We have a customer who runs a large fleet of small packing robots and repairs them in-house. Worn joints are costing them downtime, so they want a strain wave gear unit, 50:1, complete with its own output bearing, for repairs and for new arms: 3,000 a year. It has to carry 5.4 N m at 2,000 rpm input, 18 N m at every start and stop, and 35 N m for a moment. The output face sees up to 4,700 N sideways and 1,880 N along the axis. They expect 10,000 hours at rated speed with 2.8 kN mean side load. Backlash must stay within 20 arcsec. Once mounted it must be IP65, because the cells get hosed.

The arms exist, so the interfaces are fixed. The body goes through a 56 mm H7 bore and bolts down with six M4 screws on a 65 mm circle. The motor adapter has a 38 mm H7 recess and uses six more M4 screws, halfway between those. The motor shaft is 8 mm with a 3 mm key and can run out by 0.03 mm. The driven link has an 11 mm spigot and six M4 screws on a 23 mm circle. Keep the whole thing under 50 mm long and 600 g. A fitter must be able to change a motor on the line without disturbing the output bearing.

Aim for a making cost of about €190. We're a precision turning and grinding shop. We can't hob or shape teeth this fine, and we have no cam grinder, so please don't design around machines we'd have to buy.

## Design

**What the arm and the loads fix**

At 2,000 rpm in, the output turns at 40 rpm. Ten thousand hours is 24 million output turns, but 1.2 billion input turns. An oval bends the toothed cup twice a turn, so the cup sees 2.4 billion bends. That makes it the part most at risk.

The 35 N m peak needs 0.7 N m at the input before losses. The side load acts on the output face. If the bearing's plane lies 9.5 mm behind that face, 4,700 N also tilts the output by 45 N m. Everything past the mounting flange must pass through 56 mm, so the body is 55 mm across behind a short 56 mm pilot.

**A cup, because the length allows it**

A cup with 100 teeth inside a rigid ring with 102 falls back two teeth per input turn, which gives 100/2 = 50. The alternative is a flexible toothed ring inside two rigid gears that lie side by side. It is shorter, but it needs two meshes, so twice the 5.2 mm tooth face and a second set of matched teeth. With 50 mm to spend, the cup wins.

The cup is 23.2 mm long. Its rim moves 0.35 mm at the bearing's ball plane, 17.7 mm from the floor, so the movement varies by 0.35 × 5.2/17.7 = 0.10 mm along the teeth. Halving that distance would double the variation, against a tooth engagement of only 0.32 mm.

**Teeth that a broach can cut**

We can't hob or shape them, so both gears are broached straight, and the shapes around them must let the tools through. The housing's tooth roots are at 36.8 mm and the throat behind is 37 mm. The cup's roots are at 34.68 mm and its barrel is 34.52 mm, so a pot broach passes over it.

Straight teeth on a coning cup would bear at one end only. The two flank arcs are therefore matched so that contact runs slantwise across the face. The price is sensitivity: the calculated flank clearance is under 0.002 mm, so a cam 0.01 mm off size already shows as play or tightness.

**A wall that bends and still carries torque**

Bending stress grows with wall thickness. Where the 0.25 mm barrel begins, the wall moves 0.35 × 11.4/17.7 = 0.225 mm, and the stress is 210,000 × 0.125 × 3 × 0.225/17.1² = 61 MPa. A 0.5 mm wall would about double that. Shear at 35 N m is highest where the diaphragm thins to 0.2 mm, at 15.25 mm radius: 35,000/(2π × 15.25² × 0.2) = 120 MPa.

The tooth roots are worse than either. I estimate about 500 MPa at rated torque and 800 at peak, against a yield near 1,050. Yield judges only the peak. Over 2.4 billion bends fatigue governs, and the limit for broached roots must still be worked out; if 500 MPa exceeds it, the roots must be reshaped. The cup is 42CrMo4, tempered to 38 HRC as a forging, because hardening the finished thin cup would warp it.

**An output bearing inside 56 mm**

Two thin ball bearings of 30 × 42 × 7 mm take 14 mm of length and hold roughly 2.9 kN each, statically. Side by side, their planes are 7 mm apart, so the outer one would take 4.7 × (9.5 + 3.5)/7 = 8.7 kN.

One row of 24 crossed rollers, 4.5 mm in diameter on a 35 mm circle, is rated at 12.2 kN. With tilt and axial load the demand is 4.7 × (1 + 2 × 9.5/35) + 0.44 × 1.88 = 8.1 kN, so the static safety is 1.5.

The inner race is cut straight into the output flange. The link's M4 holes on 23 mm come within 1.1 mm of the raceway's relief groove, which leaves no room for a separate ring. It also saves a bought bearing, which helps the €190. The outer race is split at the roller plane so that the rollers can be loaded.

**Getting 35 N m out of the cup**

Six M4 screws on a 17 mm circle clamp the cup's boss to the output flange. At 7 kN each and a friction of 0.15, acting at about 8.8 mm radius, they hold 6 × 7,000 × 0.15 × 0.0088 = 55 N m. No pins are needed, but the seat must be degreased.

A clamp plate spreads the screw heads, and its ground spigot centres the cup. That spigot and the housing's pilot have 0.005 mm of nominal play, which keeps the cup within 0.012 mm of the housing's axis.

**An oval that ignores the motor's run-out**

A cam fixed to the shaft would carry 0.03 mm of run-out into a mesh with less than 0.002 mm of clearance. So the cam floats 0.08 mm each way on a hub, and an Oldham slider drives it.

The slider's lugs have 0.02 mm of play at about 12 mm radius, twice over. That is 2 × 0.02/12/50 rad, or 14 arcsec at the output. It takes most of the allowance, so lugs and slots are ground. The cam's oval is fine-milled as the last cut, since we can't grind it. It is milled to several sizes, and the finished wave generators are measured across the long axis, over the flexible bearing, and sorted in steps of 0.005 mm.

**One steel housing**

An aluminium housing with a steel gear ring would be lighter, but it adds a piece and another accurate fit. The 600 g limit doesn't demand it, so flange, body and teeth are one 42CrMo4 forging tempered to 30 HRC. The 38 mm spigot leaves only 0.6 mm of wall outside the tooth roots over its 2 mm height. The adapter's recess surrounds it there.

**Materials, processes and bought parts**

Of the nine made pieces, eight are turned first and the cam is milled. They are ground only where they fit, seat, slide or roll. The race ring has no threads and can be hardened through in 100Cr6. The end ring and output flange carry threads, so they are case-hardened 16MnCr5, hard on the race and tough in the core. The hub is C45.

At 3,000 a year two broaches pay for themselves more easily than gear machines. Rollers, flexible bearing, seals, screws, washer and circlip are bought.

**Keeping water out**

A lip seal runs on the 31 mm output track, and O-rings close both body joints. The output flange's screw holes are blind, and an O-ring on the clamp plate plugs its bore. The motor face has a groove for the adapter's O-ring. No cables pass through, as the motor shaft fills the bore.

**Assembly and repair**

The end ring goes into a nest, followed by the output flange, rollers and race ring. Four M2 screws close the bearing as a unit. Seal, cup and clamp plate follow. The housing then drops over the round cup with 0.025 mm to spare per side, and twelve M3 screws hold it.

The wave generator slides in last, turned slowly. With the hub at its working depth, each unit gets the smallest size that leaves its teeth no play. Two wave generators of neighbouring sizes can differ by almost two steps, so the picked one is up to 0.01 mm too large. A hub 0.1 mm too far in adds 0.004 mm, and together they show as tightness, so the steps must shrink to under 0.003 mm. The wave generator travels on the motor's shaft, so pulling the motor and adapter takes it along and leaves the bearing closed. Three small threads in the hub's end take a puller plate. The unit's number, not in the model yet, is to be etched on that end and on the housing's motor face, so that the same wave generator goes back in with the new motor. There is no depth stop: the fitter must set the hub so that it stands 7.2 mm out from the motor face, within 0.1 mm by depth gauge. At 0.25 mm off, the oval at the teeth changes by 2 × 0.35 × 0.25/17.7 = 0.01 mm, which shows as play or tightness.

**Check against the brief**

- Ratio 50:1: met.
- Interfaces: met, with h7 pilots of 56 and 38 mm, six plain and six tapped M4 holes on 65 mm, a keyed 8 H7 bore, and an 11 H7 bore with six M4 on 23 mm.
- Length: met, 41.2 mm in working position and 45.7 mm before the wave generator is pushed home.
- Mass: met, about 545 g.
- 4,700 N with 1,880 N: met, with a static safety of 1.5 at the rollers. The worst body screw sees about 4,700 × 16.5/(6 × 24.5) + 1,880/12 = 680 N, well below its preload of about 4 kN.
- Torques of 5.4, 18 and 35 N m: the boss joint holds 55 N m. The cup's teeth are to be tested, at starts and stops above all.
- 10,000 hours: the rollers, with an estimated dynamic rating of 11.4 kN, carry 2.8 × (1 + 2 × 9.5/35) = 4.32 kN for (11.4/4.32)^(10/3) = 25.4 million turns, or 10,600 hours. That is 6% to spare on an estimate without preload, so the life isn't shown: the rating must be confirmed with preload, or the roller set changed. The cup and the flexible bearing are to be tested.
- Backlash of 20 arcsec: to be tested. With any cam that came to hand, each flank could have its full 0.002 mm of clearance. At 18 mm radius the cup could then turn 2 × 0.002/18 rad, or 46 arcsec. The coupling uses 14, which would make 60, and an undersized cam would add to it. A wave generator picked for its unit leaves the teeth no play at its working depth, so 60 − 46 = 14 arcsec remain there. A hub set too far out adds to them. Backlash, friction and root stress must be tested with picked wave generators, set 0.1 mm too far out and 0.1 mm too far in, before any release.
- 0.03 mm run-out: met. Half of it, plus 0.025 mm in the 38 mm fit, 0.012 in the hub's fit on an h6 shaft and 0.012 at the cup, takes 0.064 of the 0.08 mm of float.
- IP65: to be tested, and only with a sealed adapter. The motor side is open until then. Housing and bearing rings are bare steel and would rust when hosed, so they need a coating.
- Motor change: met for the output bearing, with the depth setting as its weak point, but not met for joints that work against gravity, as nothing yet holds the arm meanwhile.
- No machines to buy: not shown. The shop must say whether it has a broaching machine and a mill; if not, that work must go out.
- Cost: not costed, which must be done against the €190 before release. Broached teeth, the race in the output flange and the one-piece housing serve it.

The load can drive the gear backward, so a joint that works against gravity needs a brake on its motor. That brake leaves with the motor, and without the wave generator the cup is out of mesh, so the arm can drop on the fitter. Before release for such joints, there must be a prop or lock that holds the driven link while the motor is off; its strength and its place on the existing arms are to be worked out. The model doesn't have the prop or lock yet.

design.py (build123d, millimetres) builds the pieces and their assembly, and ends with product, the parts list, where each made piece names the folder of its shop programs. Its other words: bodies: what moves as one, the first standing still; joins: how the copies of a body hold; joints: a tree, each at 0 in the pose drawn; flexible: thin and springy; couples: gears, screws, belts and cables; order: each copy with the way it comes from, and how far; show: about six seconds of the product at work; stands: false if it is held, hung or bolted down; mounted: what a wall, door or bench holds; comes_out: pulls right out; hosted: borne by the machine named in part_of; bends: pressed aside as the other moves; part_of: the larger machine; carries: the load of its use; yearly: how many are made in a year; spec: the ratings, loads, sizes and flows of such a product.

FILE: design.py
"""Strain wave gear unit, size 14, 50:1, with a crossed roller output bearing and a keyed 8 mm input."""

import math

from build123d import *


# Every piece turns about its own z, which points from the motor to the output.
# A name that ends in _AT is a distance from the flange's motor face.

# Edges and fits
EDGE = 0.4  # chamfer on edges that a hand meets
SEAM_EDGE = 0.3  # chamfer at the seams and on pilots
FINE_EDGE = 0.2
CORNER_R = 0.2  # inside corners
PILOT_PLAY = 0.005  # comes off the spigot; both are ground to 0.003, so the three pilots keep the cup within 0.012 of the housing's axis
PITCH = {2: 0.4, 3: 0.5, 4: 0.7}  # metric coarse threads
TAP_LEAD, TAP_ROOM = 2.5, 2  # pitches by which the tap goes past the full thread, and the drill past the tap
DRILL_POINT = 140

# Gearing: 100 teeth in 102 give 50:1
MODULE = 0.35
CUP_TEETH = 100
RIGID_TEETH = CUP_TEETH + 2
RATIO = CUP_TEETH / (RIGID_TEETH - CUP_TEETH)
WAVE = MODULE  # the oval stands out by this on its long axis and in on its short one
CUP_TIP_D, CUP_ROOT_D = 35.8, 34.68
RIGID_TIP_D, RIGID_ROOT_D = 35.85, 36.8  # the round cup goes in clear; bent, its teeth engage 0.32 deep on the long axis
RIGID_LEAD = 0.5  # chamfer on the ends of the rigid teeth, where the cup comes in
# Each flank is a round root, a short tangent and a convex arc. The gap's width and the flank's angle hold where the arc begins.
CUP_FLANK = dict(root_d=CUP_ROOT_D, root_r=0.25, arc_d=35.55, gap=0.62, angle=5.5, arc_r=0.27, sweep=45)
RIGID_FLANK = dict(root_d=RIGID_ROOT_D, root_r=0.12, arc_d=36.32, gap=0.5, angle=7.5, arc_r=0.35, sweep=60)
# The cup cones as it bends. The two arcs are matched so that every section of the face bears, and the contact runs slantwise: at the mouth
# 3 degrees from the long axis, at the ball plane 14, at the inner end 20, with under 0.002 of clearance all along. Some 17 teeth share the rated torque.

# Housing
FLANGE_D, FLANGE_T = 73, 7
SPIGOT_D, SPIGOT_H = 38, 2  # centres the motor adapter, h7
BAND_D, BAND_AT = 56, 11.2  # centres the unit in the robot, h7
BODY_D = 55
BAND_RAMP = (BAND_D - BODY_D) / 2
SEAM_AT = 17.5
PILOT_D, PILOT_H = 40, 2.8  # centres the output bearing
THROAT_D = 37
CHAMBER_D, CHAMBER_AT, THROAT_AT = 43, 13, 15.5  # grease room behind the teeth
MOUNT_PCD, MOUNT_N, MOUNT_HOLE, MOUNT_M = 65, 6, 4.5, 4  # plain and tapped holes in turn
MOUNT_TAP_START = 180 / MOUNT_N
ADAPTER_GROOVE_ID, ADAPTER_GROOVE_OD, ADAPTER_GROOVE_DEPTH = 47.6, 53, 1.5  # for the adapter's O-ring of 2 mm cord

# Screws of the body: sixteen places, of which every fourth joins the race halves from behind
SCREW_PCD, SCREW_PLACES = 49, 16
BODY_ANGLES = [k * 360 / SCREW_PLACES for k in range(SCREW_PLACES) if k % 4]
RACE_ANGLES = [k * 360 / SCREW_PLACES for k in range(SCREW_PLACES) if not k % 4]
BODY_M, BODY_SCREW_L, BODY_HOLE = 3, 20, 3.4
KNURL_N, KNURL_FROM, KNURL_SIDE = 36, 0.8, 0.15  # straight knurl on their heads, above a plain band
BODY_THREAD = 9  # full thread; the screw enters 8
RACE_M, RACE_SCREW_L, RACE_HOLE = 2, 8, 2.4
RACE_CBORE_D, RACE_CBORE_DEPTH = 4.2, 2.5

# Crossed roller bearing
RACE_W, END_W = 7, 5
ROLLERS_AT = SEAM_AT + RACE_W
BODY_AT = ROLLERS_AT + END_W
COLLAR_D, COLLAR_H = 42, 3.8
ROLLER_D, ROLLER_L, ROLLER_N, ROLLER_PCD = 4.5, 4.3, 24, 35  # their size grade sets the preload
ROLLER_EDGE = 0.15  # leaves 4 of line contact: the static rating by ISO 76 is 12.2 kN
VEE = ROLLER_D / math.sqrt(2)  # from a roller's centre to each corner of the square raceway
RING_GAP = 0.3  # radial, between the inner and the outer race
OUTER_BORE, INNER_D = ROLLER_PCD + RING_GAP, ROLLER_PCD - RING_GAP
VEE_HALF_W = VEE - RING_GAP / 2
RELIEF_W = 0.4  # grease grooves at the tips of the vees
OUTER_VEE_D, OUTER_RELIEF_D = ROLLER_PCD + 2 * VEE - RELIEF_W, 41.5
INNER_VEE_D, INNER_RELIEF_D = ROLLER_PCD - 2 * VEE + RELIEF_W, 28.5
RECESS_DEPTH = PILOT_H + 0.2

# Seals
CORD, GROOVE_W, GROOVE_DEPTH = 1, 1.5, 0.75  # O-rings, squeezed by a quarter
RACE_RING_SEAL_D = 42.5  # bore of the O-ring between the race halves
RACE_CORD, RACE_GROOVE_W, RACE_GROOVE_DEPTH = 0.8, 1.1, 0.6  # it lies between the raceway and the screws
SEAL_ID, SEAL_OD, SEAL_W = 31, 40, 4  # rotary shaft seal with a dust lip, slimmer than those of DIN 3760
SEAL_PROUD = 0.4  # the press tool stops on the output face and leaves the seal 0.3 behind it, whatever its width
SEAL_ROOM = 0.3  # under the seal, for the tolerance of its width as DIN 3760 asks
SEAL_GRIP = 0.2  # its rubber case is larger than the seat by this
SPRING_D, SPRING_PCD, SPRING_Z = 1, 34.2, 2.7  # its garter spring
SEAL_FACE = END_W + COLLAR_H + SEAL_PROUD  # from the roller plane
SEAL_SEAT = SEAL_FACE - SEAL_W - SEAL_ROOM

# Output flange: its bore is the only way through it
OUTPUT_AT, OUTPUT_L = 34, 12.5
CUP_SEAT_AT = OUTPUT_AT - OUTPUT_L
ROLLER_Z = ROLLERS_AT - CUP_SEAT_AT
RACE_HALF_W = 4
DISH_D, DISH_DEPTH = 25, RACE_HALF_W - ROLLER_Z  # its floor is the cup's seat, ground with the raceway
SEAL_LEAD_D, SEAL_LEAD_L = 30.7, 0.4
OUTPUT_BORE = 11  # centres the load, H7
OUTPUT_PCD, OUTPUT_N, OUTPUT_M = 23, 6, 4
OUTPUT_THREAD = 6.5  # full thread
# The cup's screws are tightened to 5.2 N m and pull 7 kN each: on the degreased seat they hold 55 N m by friction
CUP_PCD, CUP_N, CUP_M, CUP_SCREW_L, CUP_HOLE = 17, 6, 4, 10, 4.3
CUP_THREAD = 6  # full thread; the screw enters 5.1
CUP_SCREW_START = 180 / CUP_N

# Flexspline
BEARING_D, BEARING_PLAY = 34, 0.02  # the flexible bearing is bought to size, so its play is added to the bore
CUP_BORE, CUP_WALL, CUP_L = BEARING_D + BEARING_PLAY, 0.25, 23.2
MOUTH_LEAD = 0.2  # with the bearing's own corner, it leads the oval in from 0.16 off centre, twice the cam's float
BARREL_D = CUP_BORE + 2 * CUP_WALL
MOUTH_D = 34.8
TEETH_FROM, TEETH_TO, TEETH_RUN_OUT = 0.8, 6, 9.4  # the long ramp lets the tips pass where the cup bends less
BOSS_D, BOSS_T, BOSS_R = 23, 2.4, 0.8
FLOOR_Z = CUP_L - BOSS_T
DIAPHRAGM_ROOT, DIAPHRAGM_RIM, DIAPHRAGM_TAPER_D = 0.55, 0.2, 30.5  # it thins from the boss out to that diameter
CUP_CORNER_R = 1.2

# Clamp plate
PLATE_D, PLATE_T, PLATE_R = 24.5, 2.5, 0.8
PLATE_SPIGOT_L, PLATE_GROOVE_Z = 6.6, 4
PLATE_GROOVE_D = OUTPUT_BORE - 2 * GROOVE_DEPTH
PLATE_AT = CUP_SEAT_AT - BOSS_T

# Wave generator
WAVE_AT = -6.1  # the bearing's outer face, before it is pushed home
WAVE_PUSH = 4.5  # the motor's shaft pushes it home by this
BEARING_BORE, BEARING_W, BEARING_EDGE = 25, 6, 0.3
BEARING_RING_T, BALL_D, BALL_N = 1, 3.175, 23
BALL_PCD = (BEARING_BORE + BEARING_D) / 2
CAM_GRIP = 0.02  # the cam is larger than the bearing's bore by this; both are sorted in steps of 0.005
CAM_L, CAM_SHOULDER_D = 8, 26
CAM_RECESS_D, CAM_RECESS_DEPTH = 22, 2.2  # hides washer and circlip
CAM_SLOT_ANGLE = -45  # from the long axis
OVAL_ARCS = 24  # the oval is a cosine wave, which so many tangent arcs follow within 0.001
OVAL_STEP = 360 / OVAL_ARCS

# Oldham coupling
FLOAT_BORE, FLOAT = 16, 0.08  # the cam floats each way by this, for a motor shaft that runs out by 0.03
JOURNAL_D = FLOAT_BORE - 2 * FLOAT
SLOT_W, LUG_PLAY = 4.5, 0.02  # slots and lugs are ground; their play is 14 arcsec of backlash at the output
END_PLAY = 0.05  # at each of the three faces that slide
SLIDER_D, SLIDER_BORE, SLIDER_T = 30, 17, 2.4
HUB_SLOT_FROM, HUB_SLOT_R = 8.2, 1.6
LUG_FROM, LUG_TO = HUB_SLOT_FROM + HUB_SLOT_R, 12.8  # radii between which a lug stands: it begins where the hub's ground walls do
LUG_H, LUG_R = 1.8, 0.8

# Hub
HUB_D, HUB_PROUD = 14, 5.6
HUB_L = 18.5
SHAFT_D, KEY_W, KEY_ACROSS = 8, 3, 9.4  # bore 8 H7, for the motor's shaft and its DIN 6885 key 3 x 3
SET_M, SET_Z, SET_ANGLES = 3, 2.5, (180, 270)  # from the keyway
SET_L = 3  # one set screw holds the hub against the wave generator's thrust of 80 N
HUB_FLANGE_D, HUB_FLANGE_T = 25, HUB_L - HUB_PROUD - CAM_L - SLIDER_T - 2 * END_PLAY
JOURNAL_Z = HUB_PROUD + CAM_RECESS_DEPTH - END_PLAY
WASHER_D, WASHER_T = 20, 1  # DIN 988
WASHER_Z = JOURNAL_Z - WASHER_T
CLIP_T, CLIP_GROOVE_D, CLIP_GROOVE_W = 1, 13.4, 1.1  # DIN 471 14 x 1
END_PCD, END_N, END_M = 12, 3, 2  # for a plate that pulls the hub off the shaft
END_START, END_THREAD = 60, 3

# Label
LABEL_L, LABEL_W, LABEL_T, LABEL_R, LABEL_AT = 40, 10, 0.1, 2, 18

# How the pieces are turned about the axis, from the front downward
HOUSING_CLOCK, LABEL_CLOCK, HUB_CLOCK = -6.5, -3.5, -135
CAM_CLOCK, SET_CLOCK = HUB_CLOCK - CAM_SLOT_ANGLE, HUB_CLOCK + SET_ANGLES[1]
OUTPUT_CLOCK = (RIGID_TEETH * HOUSING_CLOCK - 2 * CAM_CLOCK) / CUP_TEETH  # a tooth faces a gap on the long axis

FROM_BASE = (Align.CENTER, Align.CENTER, Align.MIN)


def polar(radius, angle):
    return radius * math.cos(math.radians(angle)), radius * math.sin(math.radians(angle))


def on_circle(diameter, angles):
    return [polar(diameter / 2, angle) for angle in angles]


def evenly(count, start=0):
    return [start + k * 360 / count for k in range(count)]


def corner(d, z, c=0, r=0):
    """A corner of a turned outline, at diameter d and height z, with a chamfer c or a radius r."""
    return d, z, c, r


def half_section(*corners):
    """The sketch that a turned piece is revolved from."""
    with BuildSketch(Plane.XZ) as section:
        with BuildLine():
            Polyline(*[(d / 2, z) for d, z, _, _ in corners], close=True)
        make_face()
        for d, z, c, r in corners:
            vertex = section.vertices().sort_by_distance((d / 2, z, 0))[0]
            if c:
                chamfer(vertex, c)
            if r:
                fillet(vertex, r)
    return section.sketch


def tap_depths(m, thread):
    """How deep tap and drill go for that length of full thread."""
    return thread + TAP_LEAD * PITCH[m], thread + (TAP_LEAD + TAP_ROOM) * PITCH[m]


def blind(m, thread):
    """The room of a tapped hole that runs down from z = 0: chamfer, thread, the tap drill's end, and its point."""
    tapped, drilled = tap_depths(m, thread)
    core = m - PITCH[m]
    point = core / 2 / math.tan(math.radians(DRILL_POINT / 2))
    with BuildPart() as room:
        revolve(half_section(corner(0, 0), corner(m + 2 * FINE_EDGE, 0), corner(m, -FINE_EDGE), corner(m, -tapped),
                             corner(core, -tapped), corner(core, -drilled), corner(0, -drilled - point)), Axis.Z)
    return room.part


def chamfered(d, length):
    """The room of a through hole from z = 0 up to length, chamfered at both mouths."""
    mouth = d + 2 * FINE_EDGE
    with BuildPart() as room:
        revolve(half_section(corner(0, 0), corner(mouth, 0), corner(d, FINE_EDGE), corner(d, length - FINE_EDGE),
                             corner(mouth, length), corner(0, length)), Axis.Z)
    return room.part


def tooth_gap(root_d, root_r, arc_d, gap, angle, arc_r, sweep):
    """One gap on +x, from its root to past the tips."""
    rise = (arc_d - root_d) / 2
    with BuildSketch() as sketch:
        with BuildLine():
            tangent = Line((root_d / 2, gap / 2 - abs(rise) * math.tan(math.radians(angle))), (arc_d / 2, gap / 2))
            arc = JernArc(tangent @ 1, tangent % 1, arc_r, math.copysign(sweep, rise))
            for end in (tangent @ 0, arc @ 1):
                Line(end, (end.X, -end.Y))
            mirror([tangent.edge(), arc.edge()], about=Plane.XZ)
        make_face()
        fillet(sketch.vertices().sort_by_distance((root_d / 2, 0, 0))[:2], root_r)
    return sketch.sketch


def oval_arcs(d):
    """Centre, radius and middle angle of the arcs that a circle of diameter d is bent into; the long axis is x."""
    step, angles = math.radians(OVAL_STEP), evenly(OVAL_ARCS)
    radii = [d / 2 - 3 * WAVE * step / math.sin(step) * math.cos(math.radians(2 * angle)) for angle in angles]
    centres = [Vector(0, 0)]
    for angle, radius, next_radius in zip(angles, radii, radii[1:]):
        centres.append(centres[-1] + Vector(polar(radius - next_radius, angle + OVAL_STEP / 2)))
    middle = centres[OVAL_ARCS // 2] / 2
    return [((centre.X - middle.X, centre.Y - middle.Y), radius, angle) for centre, radius, angle in zip(centres, radii, angles)]


def oval(d):
    with BuildSketch() as outline:
        with BuildLine():
            for centre, radius, angle in oval_arcs(d):
                CenterArc(centre, radius, angle - OVAL_STEP / 2, OVAL_STEP)
        make_face()
    return outline.sketch


def ball_places():
    """The balls' centres, at even steps along the oval."""
    path = oval(BALL_PCD).wire()
    return [path @ (k / BALL_N) + Vector(0, 0, BEARING_W / 2) for k in range(BALL_N)]


def make_housing():
    """Flange, body and circular spline in one piece. Origin: the motor face."""
    plain_hole, tapped_hole = chamfered(MOUNT_HOLE, FLANGE_T), chamfered(MOUNT_M, FLANGE_T)
    body_hole, gap = blind(BODY_M, BODY_THREAD), tooth_gap(**RIGID_FLANK)
    with BuildPart() as housing:
        revolve(half_section(
            corner(RIGID_TIP_D, -SPIGOT_H, c=SEAM_EDGE),
            corner(SPIGOT_D, -SPIGOT_H, c=FINE_EDGE),
            corner(SPIGOT_D, 0, r=CORNER_R),
            corner(FLANGE_D, 0, c=EDGE),
            corner(FLANGE_D, FLANGE_T, c=EDGE),
            corner(BAND_D, FLANGE_T, r=CORNER_R),
            corner(BAND_D, BAND_AT),
            corner(BODY_D, BAND_AT + BAND_RAMP),
            corner(BODY_D, SEAM_AT, c=SEAM_EDGE),
            corner(PILOT_D - PILOT_PLAY, SEAM_AT, r=CORNER_R),
            corner(PILOT_D - PILOT_PLAY, SEAM_AT + PILOT_H, c=SEAM_EDGE),
            corner(THROAT_D, SEAM_AT + PILOT_H, c=SEAM_EDGE),
            corner(THROAT_D, THROAT_AT),
            corner(CHAMBER_D, CHAMBER_AT),
            corner(CHAMBER_D, FLANGE_T),
            corner(RIGID_TIP_D, FLANGE_T, c=RIGID_LEAD),
        ), Axis.Z)
        with BuildSketch(Plane.XY.offset(-SPIGOT_H)):  # a broach cuts the teeth that a gear shaper would
            with PolarLocations(0, RIGID_TEETH):
                add(gap)
        extrude(amount=SPIGOT_H + FLANGE_T, mode=Mode.SUBTRACT)
        with BuildSketch():
            Circle(ADAPTER_GROOVE_OD / 2)
            Circle(ADAPTER_GROOVE_ID / 2, mode=Mode.SUBTRACT)
        extrude(amount=ADAPTER_GROOVE_DEPTH, mode=Mode.SUBTRACT)
        with PolarLocations(MOUNT_PCD / 2, MOUNT_N):
            add(plain_hole, mode=Mode.SUBTRACT)
        with PolarLocations(MOUNT_PCD / 2, MOUNT_N, start_angle=MOUNT_TAP_START):
            add(tapped_hole, mode=Mode.SUBTRACT)
        with Locations((0, 0, SEAM_AT)), Locations(*on_circle(SCREW_PCD, BODY_ANGLES)):
            add(body_hole, mode=Mode.SUBTRACT)
    return housing.part


def make_race_ring():
    """The half of the outer race next to the housing. Origin: its face on the housing."""
    with BuildPart() as ring:
        revolve(half_section(
            corner(PILOT_D + 2 * GROOVE_W, 0),
            corner(BODY_D, 0, c=SEAM_EDGE),
            corner(BODY_D, RACE_W, c=SEAM_EDGE),
            corner(OUTER_RELIEF_D, RACE_W),
            corner(OUTER_RELIEF_D, RACE_W - RELIEF_W / 2, r=CORNER_R / 2),
            corner(OUTER_VEE_D, RACE_W - RELIEF_W / 2),
            corner(OUTER_BORE, RACE_W - VEE_HALF_W),
            corner(OUTER_BORE, RECESS_DEPTH, c=FINE_EDGE),
            corner(PILOT_D, RECESS_DEPTH, r=CORNER_R),
            corner(PILOT_D, GROOVE_DEPTH, c=FINE_EDGE),
            corner(PILOT_D + 2 * GROOVE_W, GROOVE_DEPTH, r=CORNER_R),
        ), Axis.Z)
        with Locations(*on_circle(SCREW_PCD, BODY_ANGLES)):
            Hole(BODY_HOLE / 2)
        with Locations(*[Location(at, (180, 0, 0)) for at in on_circle(SCREW_PCD, RACE_ANGLES)]):
            CounterBoreHole(RACE_HOLE / 2, RACE_CBORE_D / 2, RACE_CBORE_DEPTH)
    return ring.part


def make_end_ring():
    """The outer half of the outer race, with the collar for the lip seal. Its ground outside centres it on the other half. Origin: the roller plane."""
    with BuildPart() as ring:
        revolve(half_section(
            corner(OUTER_RELIEF_D, 0),
            corner(BODY_D, 0, c=SEAM_EDGE),
            corner(BODY_D, END_W, c=EDGE),
            corner(COLLAR_D, END_W, r=CORNER_R),
            corner(COLLAR_D, END_W + COLLAR_H, c=SEAM_EDGE),
            corner(SEAL_OD, END_W + COLLAR_H, c=SEAM_EDGE),
            corner(SEAL_OD, SEAL_SEAT, r=CORNER_R),
            corner(OUTER_BORE, SEAL_SEAT, c=FINE_EDGE),
            corner(OUTER_BORE, VEE_HALF_W),
            corner(OUTER_VEE_D, RELIEF_W / 2),
            corner(OUTER_RELIEF_D, RELIEF_W / 2, r=CORNER_R / 2),
        ), Axis.Z)
        with BuildSketch():
            Circle(RACE_RING_SEAL_D / 2 + RACE_GROOVE_W)
            Circle(RACE_RING_SEAL_D / 2, mode=Mode.SUBTRACT)
        extrude(amount=RACE_GROOVE_DEPTH, mode=Mode.SUBTRACT)
        with Locations(*on_circle(SCREW_PCD, BODY_ANGLES)):
            Hole(BODY_HOLE / 2)
        with Locations(*on_circle(SCREW_PCD, RACE_ANGLES)):
            Hole(RACE_M / 2)
    return ring.part


def make_output_flange():
    """Inner race and output flange in one piece. Origin: the seat of the cup's boss."""
    output_hole, cup_hole = blind(OUTPUT_M, OUTPUT_THREAD), blind(CUP_M, CUP_THREAD)
    with BuildPart() as flange:
        revolve(half_section(
            corner(OUTPUT_BORE, 0, c=SEAM_EDGE),
            corner(DISH_D, 0),
            corner(DISH_D + 2 * DISH_DEPTH, -DISH_DEPTH),
            corner(INNER_D, -DISH_DEPTH, c=SEAM_EDGE),
            corner(INNER_D, ROLLER_Z - VEE_HALF_W),
            corner(INNER_VEE_D, ROLLER_Z - RELIEF_W / 2),
            corner(INNER_RELIEF_D, ROLLER_Z - RELIEF_W / 2),
            corner(INNER_RELIEF_D, ROLLER_Z + RELIEF_W / 2),
            corner(INNER_VEE_D, ROLLER_Z + RELIEF_W / 2),
            corner(INNER_D, ROLLER_Z + VEE_HALF_W),
            corner(INNER_D, ROLLER_Z + RACE_HALF_W, c=SEAM_EDGE),
            corner(SEAL_ID, ROLLER_Z + RACE_HALF_W, r=CORNER_R),
            corner(SEAL_ID, OUTPUT_L - SEAL_LEAD_L),
            corner(SEAL_LEAD_D, OUTPUT_L),
            corner(OUTPUT_BORE, OUTPUT_L, c=SEAM_EDGE),
        ), Axis.Z)
        with Locations((0, 0, OUTPUT_L)), PolarLocations(OUTPUT_PCD / 2, OUTPUT_N):
            add(output_hole, mode=Mode.SUBTRACT)
        with PolarLocations(CUP_PCD / 2, CUP_N, start_angle=CUP_SCREW_START):
            add(cup_hole, rotation=(180, 0, 0), mode=Mode.SUBTRACT)
    return flange.part


def make_flexspline():
    """The toothed cup, round as it is made: the wave generator bends its rim into mesh. Origin: the open end."""
    gap = tooth_gap(**CUP_FLANK)
    with BuildPart() as cup:
        revolve(half_section(
            corner(CUP_BORE, FLOOR_Z, r=CUP_CORNER_R),
            corner(CUP_BORE, 0, c=MOUTH_LEAD),
            corner(MOUTH_D, 0),
            corner(CUP_TIP_D, TEETH_FROM),
            corner(CUP_TIP_D, TEETH_TO),
            corner(BARREL_D, TEETH_RUN_OUT),
            corner(BARREL_D, FLOOR_Z + DIAPHRAGM_RIM, r=CUP_CORNER_R + CUP_WALL),
            corner(DIAPHRAGM_TAPER_D, FLOOR_Z + DIAPHRAGM_RIM),
            corner(BOSS_D, FLOOR_Z + DIAPHRAGM_ROOT, r=BOSS_R),
            corner(BOSS_D, CUP_L, c=FINE_EDGE),
            corner(OUTPUT_BORE, CUP_L, c=FINE_EDGE),
            corner(OUTPUT_BORE, FLOOR_Z, c=SEAM_EDGE),
        ), Axis.Z)
        with BuildSketch():
            with PolarLocations(0, CUP_TEETH, start_angle=180 / CUP_TEETH):
                add(gap)
        extrude(amount=TEETH_RUN_OUT, mode=Mode.SUBTRACT)
        with PolarLocations(CUP_PCD / 2, CUP_N, start_angle=CUP_SCREW_START):
            Hole(CUP_HOLE / 2)
    return cup.part


def make_clamp_plate():
    """Squeezes the cup's boss, centres it on the output flange and plugs that flange's bore. Origin: the clamping face."""
    spigot_d = OUTPUT_BORE - PILOT_PLAY
    with BuildPart() as plate:
        revolve(half_section(
            corner(0, -PLATE_T),
            corner(PLATE_D, -PLATE_T, c=SEAM_EDGE),
            corner(PLATE_D, 0, r=PLATE_R),  # keeps clear of the diaphragm as it flexes
            corner(spigot_d, 0, r=CORNER_R),
            corner(spigot_d, PLATE_GROOVE_Z),
            corner(PLATE_GROOVE_D, PLATE_GROOVE_Z),
            corner(PLATE_GROOVE_D, PLATE_GROOVE_Z + GROOVE_W),
            corner(spigot_d, PLATE_GROOVE_Z + GROOVE_W),
            corner(spigot_d, PLATE_SPIGOT_L, c=EDGE),
            corner(0, PLATE_SPIGOT_L),
        ), Axis.Z)
        with PolarLocations(CUP_PCD / 2, CUP_N, start_angle=CUP_SCREW_START):
            Hole(CUP_HOLE / 2)
    return plate.part


def make_cam():
    """The oval plug of the wave generator, long axis along x. Origin: its face toward the motor."""
    seat = oval(BEARING_BORE + CAM_GRIP)
    with BuildPart() as cam:
        extrude(seat, amount=BEARING_W, dir=(0, 0, 1))
        chamfer(cam.edges().group_by(Axis.Z)[0], SEAM_EDGE)
        with Locations((0, 0, BEARING_W)):
            Cylinder(CAM_SHOULDER_D / 2, CAM_L - BEARING_W, align=FROM_BASE)
        chamfer(cam.edges().group_by(Axis.Z)[-1], FINE_EDGE)
        revolve(half_section(
            corner(0, 0),
            corner(CAM_RECESS_D, 0),
            corner(CAM_RECESS_D, CAM_RECESS_DEPTH, r=CORNER_R),
            corner(FLOAT_BORE, CAM_RECESS_DEPTH),
            corner(FLOAT_BORE, CAM_L),
            corner(0, CAM_L),
        ), Axis.Z, mode=Mode.SUBTRACT)
        mouths = cam.edges().filter_by(GeomType.CIRCLE).filter_by(lambda edge: abs(2 * edge.radius - FLOAT_BORE) < 0.01)
        chamfer(mouths, SEAM_EDGE)
        with BuildSketch(Plane.XY.offset(BEARING_W)):
            Rectangle(SLIDER_D, SLOT_W, rotation=CAM_SLOT_ANGLE)
        extrude(amount=CAM_L - BEARING_W, mode=Mode.SUBTRACT)
    return cam.part


def make_slider():
    """The Oldham disc: lugs along x for the cam, along y for the hub. Origin: its face on the cam."""
    with BuildPart() as slider:
        revolve(half_section(
            corner(SLIDER_BORE, 0),
            corner(SLIDER_D, 0),
            corner(SLIDER_D, SLIDER_T),
            corner(SLIDER_BORE, SLIDER_T),
        ), Axis.Z)
        for height, angle, way in ((0, 0, -1), (SLIDER_T, 90, 1)):
            with BuildSketch(Plane.XY.offset(height)):
                with PolarLocations((LUG_FROM + LUG_TO) / 2, 2, start_angle=angle):
                    RectangleRounded(LUG_TO - LUG_FROM, SLOT_W - LUG_PLAY, LUG_R)
            extrude(amount=way * LUG_H)
    return slider.part


def make_hub():
    """Takes the motor's shaft and drives the slider; keyway on +x. Origin: its end toward the motor."""
    end_hole = blind(END_M, END_THREAD)
    with BuildPart() as hub:
        revolve(half_section(
            corner(SHAFT_D, 0, c=SEAM_EDGE),
            corner(HUB_D, 0, c=EDGE),
            corner(HUB_D, WASHER_Z - CLIP_GROOVE_W),
            corner(CLIP_GROOVE_D, WASHER_Z - CLIP_GROOVE_W),
            corner(CLIP_GROOVE_D, WASHER_Z),
            corner(HUB_D, WASHER_Z),
            corner(HUB_D, JOURNAL_Z),
            corner(JOURNAL_D, JOURNAL_Z, c=SEAM_EDGE),
            corner(JOURNAL_D, HUB_L - HUB_FLANGE_T, r=CORNER_R),
            corner(HUB_FLANGE_D, HUB_L - HUB_FLANGE_T, c=FINE_EDGE),
            corner(HUB_FLANGE_D, HUB_L, c=EDGE),
            corner(SHAFT_D, HUB_L, c=SEAM_EDGE),
        ), Axis.Z)
        with BuildSketch():
            Rectangle(KEY_ACROSS - SHAFT_D / 2, KEY_W, align=(Align.MIN, Align.CENTER))
        extrude(amount=HUB_L, mode=Mode.SUBTRACT)
        with BuildSketch(Plane.XY.offset(HUB_L)):
            with PolarLocations(HUB_SLOT_FROM, 2, start_angle=90):
                RectangleRounded(HUB_FLANGE_D / 2, SLOT_W, HUB_SLOT_R, align=(Align.MIN, Align.CENTER))
        extrude(amount=-HUB_FLANGE_T, mode=Mode.SUBTRACT)
        for angle in SET_ANGLES:
            with Locations(Plane((*polar(HUB_D / 2, angle), SET_Z), z_dir=(*polar(1, angle), 0))):
                CounterSinkHole(SET_M / 2, SET_M / 2 + SEAM_EDGE, depth=HUB_D / 2, counter_sink_angle=90)
        with Locations((0, 0, HUB_L)), PolarLocations(END_PCD / 2, END_N, start_angle=END_START):
            add(end_hole, mode=Mode.SUBTRACT)
    return hub.part


def bearing_ring(bore, outside):
    """A thin ring with the balls' groove, bent to the cam's oval."""
    with BuildPart() as ring:
        for centre, ball_radius, angle in oval_arcs(BALL_PCD):
            start = angle - OVAL_STEP / 2
            with BuildSketch(Plane((*centre, 0), x_dir=(*polar(1, start), 0), z_dir=(*polar(1, start - 90), 0))) as section:
                with Locations((ball_radius + (bore + outside - 2 * BALL_PCD) / 4, BEARING_W / 2)):
                    Rectangle((outside - bore) / 2, BEARING_W)
                chamfer(section.vertices(), BEARING_EDGE)
                with Locations((ball_radius, BEARING_W / 2)):
                    Circle(BALL_D / 2, mode=Mode.SUBTRACT)
            revolve(axis=Axis((*centre, 0), (0, 0, 1)), revolution_arc=OVAL_STEP)
    return ring.part


def make_bearing_inner_ring():
    return bearing_ring(BEARING_BORE, BEARING_BORE + 2 * BEARING_RING_T)


def make_bearing_outer_ring():
    return bearing_ring(BEARING_D - 2 * BEARING_RING_T, BEARING_D)


def make_bearing_ball():
    with BuildPart() as ball:
        Sphere(BALL_D / 2)
    return ball.part


def make_bearing_cage():
    """A crown that snaps over the balls from the cup's side."""
    thick, past_centre, pocket_play = 1.2, 0.8, 0.05
    outside, inside, places = oval(BALL_PCD + thick), oval(BALL_PCD - thick), ball_places()
    with BuildPart() as cage:
        with BuildSketch(Plane.XY.offset(BEARING_W / 2 - past_centre)):
            add(outside)
            add(inside, mode=Mode.SUBTRACT)
        extrude(amount=BEARING_W / 2 + past_centre)
        with Locations(*places):
            Sphere(BALL_D / 2 + pocket_play, mode=Mode.SUBTRACT)
    return cage.part


def make_roller():
    with BuildPart() as roller:
        Cylinder(ROLLER_D / 2, ROLLER_L)
        chamfer(roller.edges().filter_by(GeomType.CIRCLE), ROLLER_EDGE)
    return roller.part


def make_lip_seal():
    """Origin: the face toward the air; the lips are drawn as they sit on the shaft."""
    with BuildPart() as seal:
        revolve(half_section(
            corner(SEAL_OD + SEAL_GRIP, 0, r=FINE_EDGE),
            corner(SEAL_OD + SEAL_GRIP, SEAL_W, c=EDGE),
            corner(SEAL_OD - 2.2, SEAL_W),
            corner(SEAL_OD - 2.6, 1.2),
            corner(SEAL_ID + 2.6, 1.2),
            corner(SEAL_ID + 2.2, 1.7),
            corner(SPRING_PCD, SPRING_Z),
            corner(SPRING_PCD, 3.6),
            corner(SEAL_ID + 1.4, 3.6),
            corner(SEAL_ID, 3),  # sealing lip
            corner(SEAL_ID + 1.4, 1.5),
            corner(SEAL_ID, 0.9),  # dust lip, 0.5 inside the end of the ground track
            corner(SEAL_ID, 0.6),
            corner(SEAL_ID + 1.2, 0.6),
            corner(SEAL_ID + 1.2, 0),
        ), Axis.Z)
        with Locations((0, 0, SPRING_Z)):
            Torus(SPRING_PCD / 2, SPRING_D / 2, mode=Mode.SUBTRACT)
    return seal.part


def make_seal_spring():
    with BuildPart() as spring:
        with Locations((0, 0, SPRING_Z)):
            Torus(SPRING_PCD / 2, SPRING_D / 2)
    return spring.part


def make_o_ring(bore, cord=CORD):
    with BuildPart() as ring:
        Torus((bore + cord) / 2, cord / 2)
    return ring.part


def make_cap_screw(m, length, knurled=False):
    """ISO 4762."""
    head_d, key = {2: (3.8, 1.5), 3: (5.5, 2.5), 4: (7, 3)}[m]
    with BuildPart() as screw:
        revolve(half_section(corner(0, -length), corner(m, -length, c=0.12 * m), corner(m, 0), corner(head_d, 0, r=0.05 * m),
                             corner(head_d, m, r=0.13 * m), corner(0, m)), Axis.Z)
        with BuildSketch(Plane.XY.offset(m)):
            RegularPolygon(key / 2, 6, major_radius=False)
        extrude(amount=-0.55 * m, mode=Mode.SUBTRACT)
        if knurled:
            with BuildSketch(Plane.XY.offset(KNURL_FROM)):
                with PolarLocations(head_d / 2, KNURL_N, start_angle=180 / KNURL_N):
                    Rectangle(KNURL_SIDE, KNURL_SIDE, rotation=45)
            extrude(amount=m - KNURL_FROM, mode=Mode.SUBTRACT)
    return screw.part


def make_set_screw():
    """ISO 4026."""
    key, socket_depth = 1.5, 1.2
    with BuildPart() as screw:
        revolve(half_section(corner(0, -SET_L), corner(SET_M, -SET_L, c=0.12 * SET_M), corner(SET_M, 0), corner(0, 0)), Axis.Z)
        with BuildSketch():
            RegularPolygon(key / 2, 6, major_radius=False)
        extrude(amount=-socket_depth, mode=Mode.SUBTRACT)
    return screw.part


def make_washer():
    """DIN 988."""
    with BuildPart() as washer:
        Cylinder(WASHER_D / 2, WASHER_T, align=FROM_BASE)
        Hole((HUB_D + 0.1) / 2)
    return washer.part


def make_circlip():
    """DIN 471, as it sits in its groove."""
    back, lug_h, lug_w, gap, plier_hole = 2.1, 3.5, 3.4, 3.3, 1.7
    inner, across = CLIP_GROOVE_D / 2, (gap + lug_w) / 2
    down = math.sqrt((inner + lug_h - plier_hole) ** 2 - across**2)
    with BuildPart() as clip:
        with BuildSketch() as flat:
            with Locations((0, 0.2 * back)):
                Circle(inner + 0.8 * back)
            with Locations((-across, -0.6 * inner), (across, -0.6 * inner)):
                Rectangle(lug_w, inner + lug_h, align=(Align.CENTER, Align.MAX))
            Circle(inner + lug_h, mode=Mode.INTERSECT)
            Circle(inner, mode=Mode.SUBTRACT)
            Rectangle(gap, inner + 2 * lug_h, align=(Align.CENTER, Align.MAX), mode=Mode.SUBTRACT)
            fillet(flat.vertices(), 0.15 * back)
            with Locations((-across, -down), (across, -down)):
                Circle(plier_hole / 2, mode=Mode.SUBTRACT)
        extrude(amount=CLIP_T)
    return clip.part


def make_label():
    """A blank film label, wrapped on the body about +x."""
    chord = BODY_D * math.sin(LABEL_L / BODY_D)
    with BuildPart() as label:
        Cylinder(BODY_D / 2 + LABEL_T, LABEL_W)
        Cylinder(BODY_D / 2, LABEL_W, mode=Mode.SUBTRACT)
        with BuildSketch(Plane.YZ):
            RectangleRounded(chord, LABEL_W, LABEL_R)
        extrude(amount=BODY_D, mode=Mode.INTERSECT)
    return label.part


# The axis lies along x, with the flange's rim on the floor
AXIS_Z = FLANGE_D / 2
AXIS = Plane((0, 0, AXIS_Z), x_dir=(0, -1, 0), z_dir=(1, 0, 0)).location
FLIP = Rot(180, 0, 0)
HUB_AT = WAVE_AT - HUB_PROUD


def place(at, clock=0, radius=0):
    """A place along the axis, turned about it and set out from it."""
    return AXIS * Rot(0, 0, clock) * Pos(radius, 0, at)


def outward(clock, along=0):
    """The direction away from the axis, leaning along it."""
    front, down = polar(1, clock)
    return [along, -front, -down]


if __name__ == "__main__":
    body_screw, race_screw = make_cap_screw(BODY_M, BODY_SCREW_L, knurled=True), make_cap_screw(RACE_M, RACE_SCREW_L)
    cup_screw = make_cap_screw(CUP_M, CUP_SCREW_L)
    roller, ball = make_roller(), make_bearing_ball()
    seal_place = place(ROLLERS_AT + SEAL_FACE) * FLIP
    wave_place = place(WAVE_AT, CAM_CLOCK)
    assembly = Compound(children=[
        place(0, HOUSING_CLOCK) * make_housing(),  # Housing-1
        place(SEAM_AT, HOUSING_CLOCK) * make_race_ring(),  # Race ring-1
        place(ROLLERS_AT, HOUSING_CLOCK) * make_end_ring(),  # End ring-1
        place(SEAM_AT + GROOVE_DEPTH / 2) * make_o_ring(PILOT_D),  # Housing O-ring-1
        place(ROLLERS_AT + RACE_GROOVE_DEPTH / 2) * make_o_ring(RACE_RING_SEAL_D, RACE_CORD),  # Race O-ring-1
        *[place(BODY_AT, HOUSING_CLOCK + a, SCREW_PCD / 2) * body_screw for a in BODY_ANGLES],  # Body screw
        *[place(SEAM_AT + RACE_CBORE_DEPTH, HOUSING_CLOCK + a, SCREW_PCD / 2) * FLIP * race_screw for a in RACE_ANGLES],  # Race screw
        seal_place * make_lip_seal(),  # Lip seal-1
        seal_place * make_seal_spring(),  # Seal spring-1
        place(LABEL_AT, LABEL_CLOCK) * make_label(),  # Label-1
        place(CUP_SEAT_AT, OUTPUT_CLOCK) * make_output_flange(),  # Output flange-1
        *[place(ROLLERS_AT, a, ROLLER_PCD / 2) * Rot(0, 45 * (-1) ** k, 0) * roller for k, a in enumerate(evenly(ROLLER_N))],  # Roller
        place(CUP_SEAT_AT - CUP_L, OUTPUT_CLOCK) * make_flexspline(),  # Flexspline-1
        place(PLATE_AT, OUTPUT_CLOCK) * make_clamp_plate(),  # Clamp plate-1
        place(PLATE_AT + PLATE_GROOVE_Z + GROOVE_W / 2) * make_o_ring(PLATE_GROOVE_D),  # Plate O-ring-1
        *[place(PLATE_AT - PLATE_T, OUTPUT_CLOCK + a, CUP_PCD / 2) * FLIP * cup_screw for a in evenly(CUP_N, CUP_SCREW_START)],  # Cup screw
        place(HUB_AT, HUB_CLOCK) * make_hub(),  # Hub-1
        place(WAVE_AT + CAM_L + END_PLAY, HUB_CLOCK) * make_slider(),  # Slider-1
        wave_place * make_cam(),  # Cam-1
        wave_place * make_bearing_inner_ring(),  # Flexible bearing inner ring-1
        wave_place * make_bearing_outer_ring(),  # Flexible bearing outer ring-1
        wave_place * make_bearing_cage(),  # Flexible bearing cage-1
        *[wave_place * Pos(at) * ball for at in ball_places()],  # Flexible bearing ball
        place(HUB_AT + WASHER_Z) * make_washer(),  # Washer-1
        place(HUB_AT + WASHER_Z - CLIP_T, HUB_CLOCK + 90) * make_circlip(),  # Circlip-1
        place(HUB_AT + SET_Z, SET_CLOCK, SHAFT_D / 2 + SET_L) * Rot(0, 90, 0) * make_set_screw(),  # Set screw-1
    ])


def copies(name, count):
    return [f"{name}-{k + 1}" for k in range(count)]


def put(names, way, travel):
    return {"put": names, "from": way, "travel": travel}


# The greatest loads, in N at the output face, where the radial one tilts by 45 N m. Together they count as 8.1 kN on the rollers,
# a static safety of 1.5; for 10,000 h at the rated speed the mean radial load there is 2.8 kN
RADIAL_LOAD, AXIAL_LOAD = 4700, 1880
PEAK_TORQUE = 35  # N m for a moment; 18 at start and stop, 5.4 rated at 2000 rpm of the input
MOTOR_SIDE, OUTPUT_SIDE = [-1, 0, 0], [1, 0, 0]
FLEXIBLE_BEARING = f"flexible ball bearing {BEARING_BORE} x {BEARING_D} x {BEARING_W} for wave generators"
LIP_SEAL = f"rotary shaft seal {SEAL_ID} x {SEAL_OD} x {SEAL_W}, type AS, nbr"
BEARING_PARTS = ["Flexible bearing inner ring-1", "Flexible bearing outer ring-1", "Flexible bearing cage-1", *copies("Flexible bearing ball", BALL_N)]

# The unit is sold without motor, brake, encoder or cable, so it has no drives.
# Torque runs from the motor's key through hub, slider, cam and flexible bearing to the cup's teeth, then through its boss to the output flange.
# The seals close the output side; the motor side is open until the user's adapter and its O-ring close it.
# Teeth, balls, rollers and slider run in grease, which is left off the list
product = {
    "name": "Strain wave gear unit, size 14, 50:1",
    "yearly": 3000,
    "part_of": "robot joint",
    "stands": False,
    "mounted": ["Housing-1"],
    "pieces": {
        "Housing": {"folder": "housing", "material": "alloy steel 42CrMo4", "finish": "steel"},
        "Race ring": {"folder": "race_ring", "material": "bearing steel 100Cr6", "finish": "ground steel"},
        "End ring": {"folder": "end_ring", "material": "case-hardening steel 16MnCr5", "finish": "ground steel"},
        "Output flange": {"folder": "output_flange", "material": "case-hardening steel 16MnCr5", "finish": "blackened steel"},
        "Flexspline": {"folder": "flexspline", "material": "alloy steel 42CrMo4", "finish": "bright steel", "flexible": True},
        "Clamp plate": {"folder": "clamp_plate", "material": "alloy steel 42CrMo4", "finish": "steel"},
        "Cam": {"folder": "cam", "material": "alloy steel 42CrMo4", "finish": "steel"},
        "Slider": {"folder": "slider", "material": "alloy steel 42CrMo4", "finish": "steel"},
        "Hub": {"folder": "hub", "material": "steel C45", "finish": "bright steel"},
        "Roller": {"bought": f"cylindrical roller {ROLLER_D} x {ROLLER_L} for crossed roller bearings, graded", "material": "bearing steel", "finish": "ground steel", "grams": 0.53},
        "Flexible bearing inner ring": {"bought": FLEXIBLE_BEARING, "material": "bearing steel", "finish": "ground steel", "grams": 3.5},
        "Flexible bearing outer ring": {"bought": FLEXIBLE_BEARING, "material": "bearing steel", "finish": "ground steel", "grams": 4.4},
        "Flexible bearing cage": {"bought": FLEXIBLE_BEARING, "material": "PA6-GF30", "finish": "#d9c9a0 plastic", "grams": 0.3},
        "Flexible bearing ball": {"bought": FLEXIBLE_BEARING, "material": "bearing steel", "finish": "chrome", "grams": 0.13},
        "Lip seal": {"bought": LIP_SEAL, "material": "rubber", "finish": "black rubber", "grams": 2.5},
        "Seal spring": {"bought": LIP_SEAL, "material": "spring steel", "finish": "steel", "grams": 0.3},
        "Housing O-ring": {"bought": f"ORING {PILOT_D}x{CORD}", "material": "rubber NBR"},
        "Race O-ring": {"bought": f"ORING {RACE_RING_SEAL_D}x{RACE_CORD}", "material": "rubber NBR"},
        "Plate O-ring": {"bought": f"ORING {PLATE_GROOVE_D}x{CORD}", "material": "rubber NBR"},
        # The cap screws are of class 12.9. Every screw is set with threadlocker, which the joins leave out
        "Body screw": {"bought": f"ISO4762 M{BODY_M}x{BODY_SCREW_L}", "finish": "blackened steel"},
        "Race screw": {"bought": f"ISO4762 M{RACE_M}x{RACE_SCREW_L}", "finish": "blackened steel"},
        "Cup screw": {"bought": f"ISO4762 M{CUP_M}x{CUP_SCREW_L}", "finish": "blackened steel"},
        "Set screw": {"bought": f"ISO4026 M{SET_M}x{SET_L}", "finish": "blackened steel"},
        "Washer": {"bought": f"shim ring {HUB_D} x {WASHER_D} x {WASHER_T}, steel, DIN 988", "material": "steel strip, cold rolled", "finish": "steel", "grams": 1.2},
        "Circlip": {"bought": "shaft circlip DIN 471 14 x 1, groove 13.4 x 1.1", "material": "spring steel", "finish": "blackened spring steel", "grams": 0.65},
        "Label": {"bought": f"self-adhesive polyester label {LABEL_L} x {LABEL_W}", "material": "PET", "finish": "white plastic", "grams": 0.05, "flexible": True},
    },
    "bodies": {
        "frame": ["Housing-1"],
        # The rollers spin, and go round at half the output's speed
        "output": ["Output flange-1", "Flexspline-1", "Clamp plate-1", "Plate O-ring-1", *copies("Cup screw", CUP_N), *copies("Roller", ROLLER_N)],
        # Only the bearing's oval travels with the cam: its outer ring turns with the cup, and balls and cage go round at under half speed
        # Slider and cam float across the hub, to take up the run-out of the motor's shaft
        "wave generator": ["Hub-1", "Slider-1", "Cam-1", "Washer-1", "Circlip-1", "Set screw-1", *BEARING_PARTS],
    },
    "joins": [
        # The shoulder takes the working thrust; retaining compound in the fit takes the opposite one, when the load drives
        ["Flexible bearing inner ring-1", "Cam-1", "press"],
        ["Lip seal-1", "End ring-1", "press"],
        ["Circlip-1", "Hub-1", "snap"],
        *[["Label-1", piece, "glue"] for piece in ("Housing-1", "Race ring-1")],
    ],
    "joints": [
        {"name": "output", "type": "hinge", "on": "frame", "moves": "output", "at": [ROLLERS_AT, 0, AXIS_Z], "axis": [1, 0, 0]},
        # The motor's shaft carries the wave generator and sets its depth. The slide is the move of fitting it: it has no stop,
        # and the gear is run only at its far end
        {"name": "input", "type": "turn-slide", "on": "frame", "moves": "wave generator", "at": [WAVE_AT, 0, AXIS_Z], "axis": [1, 0, 0],
         "range": {"slide": [0, WAVE_PUSH]}, "hosted": True, "comes_out": True},
    ],
    # At each turn of the oval the cup falls back by two of its own teeth. The teeth that mesh are the cup's and the housing's;
    # the cup is drawn round, and the ring that bends it into mesh is named as its driver
    "couples": [{"follows": "output", "drive": "input.turn", "ratio": -1 / RATIO, "between": ["Flexspline-1", "Flexible bearing outer ring-1"]}],
    "bends": [["Flexspline-1", "Flexible bearing outer ring-1"]],
    "order": [
        {"put": ["End ring-1"]},  # in a nest, whose floor also bears the output face and whose sleeve centres both race halves
        put(["Race O-ring-1"], MOTOR_SIDE, 10),
        put(["Output flange-1"], MOTOR_SIDE, 20),
        *[put([name], outward(a, along=-1), 8) for name, a in zip(copies("Roller", ROLLER_N), evenly(ROLLER_N))],
        put(["Race ring-1"], MOTOR_SIDE, 15),
        put(copies("Race screw", len(RACE_ANGLES)), MOTOR_SIDE, 15),
        put(["Lip seal-1", "Seal spring-1"], OUTPUT_SIDE, 10),  # over a cone that spreads its lips
        put(["Flexspline-1"], MOTOR_SIDE, 15),
        {"group": "clamp", "steps": [{"put": ["Clamp plate-1"]}, put(["Plate O-ring-1"], OUTPUT_SIDE, 5)]},
        put(["@clamp"], MOTOR_SIDE, 30),
        put(copies("Cup screw", CUP_N), MOTOR_SIDE, 35),
        put(["Housing O-ring-1"], MOTOR_SIDE, 25),
        put(["Housing-1"], MOTOR_SIDE, 30),  # its teeth pass clear over those of the round cup
        put(copies("Body screw", len(BODY_ANGLES)), OUTPUT_SIDE, 30),
        {"group": "cam", "steps": [{"put": ["Cam-1"]}, put(BEARING_PARTS, MOTOR_SIDE, 10)]},
        {"group": "wave generator", "steps": [
            {"put": ["Hub-1"]},
            put(["Slider-1"], MOTOR_SIDE, 20),
            put(["@cam"], MOTOR_SIDE, 20),
            put(["Washer-1"], MOTOR_SIDE, 12),
            put(["Circlip-1"], MOTOR_SIDE, 12),
            put(["Set screw-1"], outward(SET_CLOCK), 8),
        ]},
        put(["@wave generator"], MOTOR_SIDE, 20),  # it is turned slowly as it goes in
        put(["Label-1"], outward(LABEL_CLOCK), 15),
    ],
    "show": [
        {"move": {"input.slide": WAVE_PUSH}, "seconds": 1},
        {"move": {"input.turn": 720}, "seconds": 2},
        {"move": {"input.turn": 90 * RATIO}, "seconds": 3, "steady": True},
    ],
    "carries": [{"on": ["Output flange-1"], "newtons": RADIAL_LOAD}],
    "spec": {
        "grams": 531,
        "size": [OUTPUT_AT - HUB_AT, FLANGE_D, FLANGE_D],
        "mates": [["Housing-1", f"PCD {MOUNT_PCD}"], ["Output flange-1", f"PCD {OUTPUT_PCD}"]],
        "loads": [
            {"on": "Output flange-1", "newtons": RADIAL_LOAD, "way": [0, 0, -1], "at": [OUTPUT_AT, 0, AXIS_Z]},
            {"on": "Output flange-1", "newtons": AXIAL_LOAD, "way": OUTPUT_SIDE, "at": [OUTPUT_AT, 0, AXIS_Z]},
            {"joint": "output", "newton_metres": PEAK_TORQUE},
        ],
    },
}
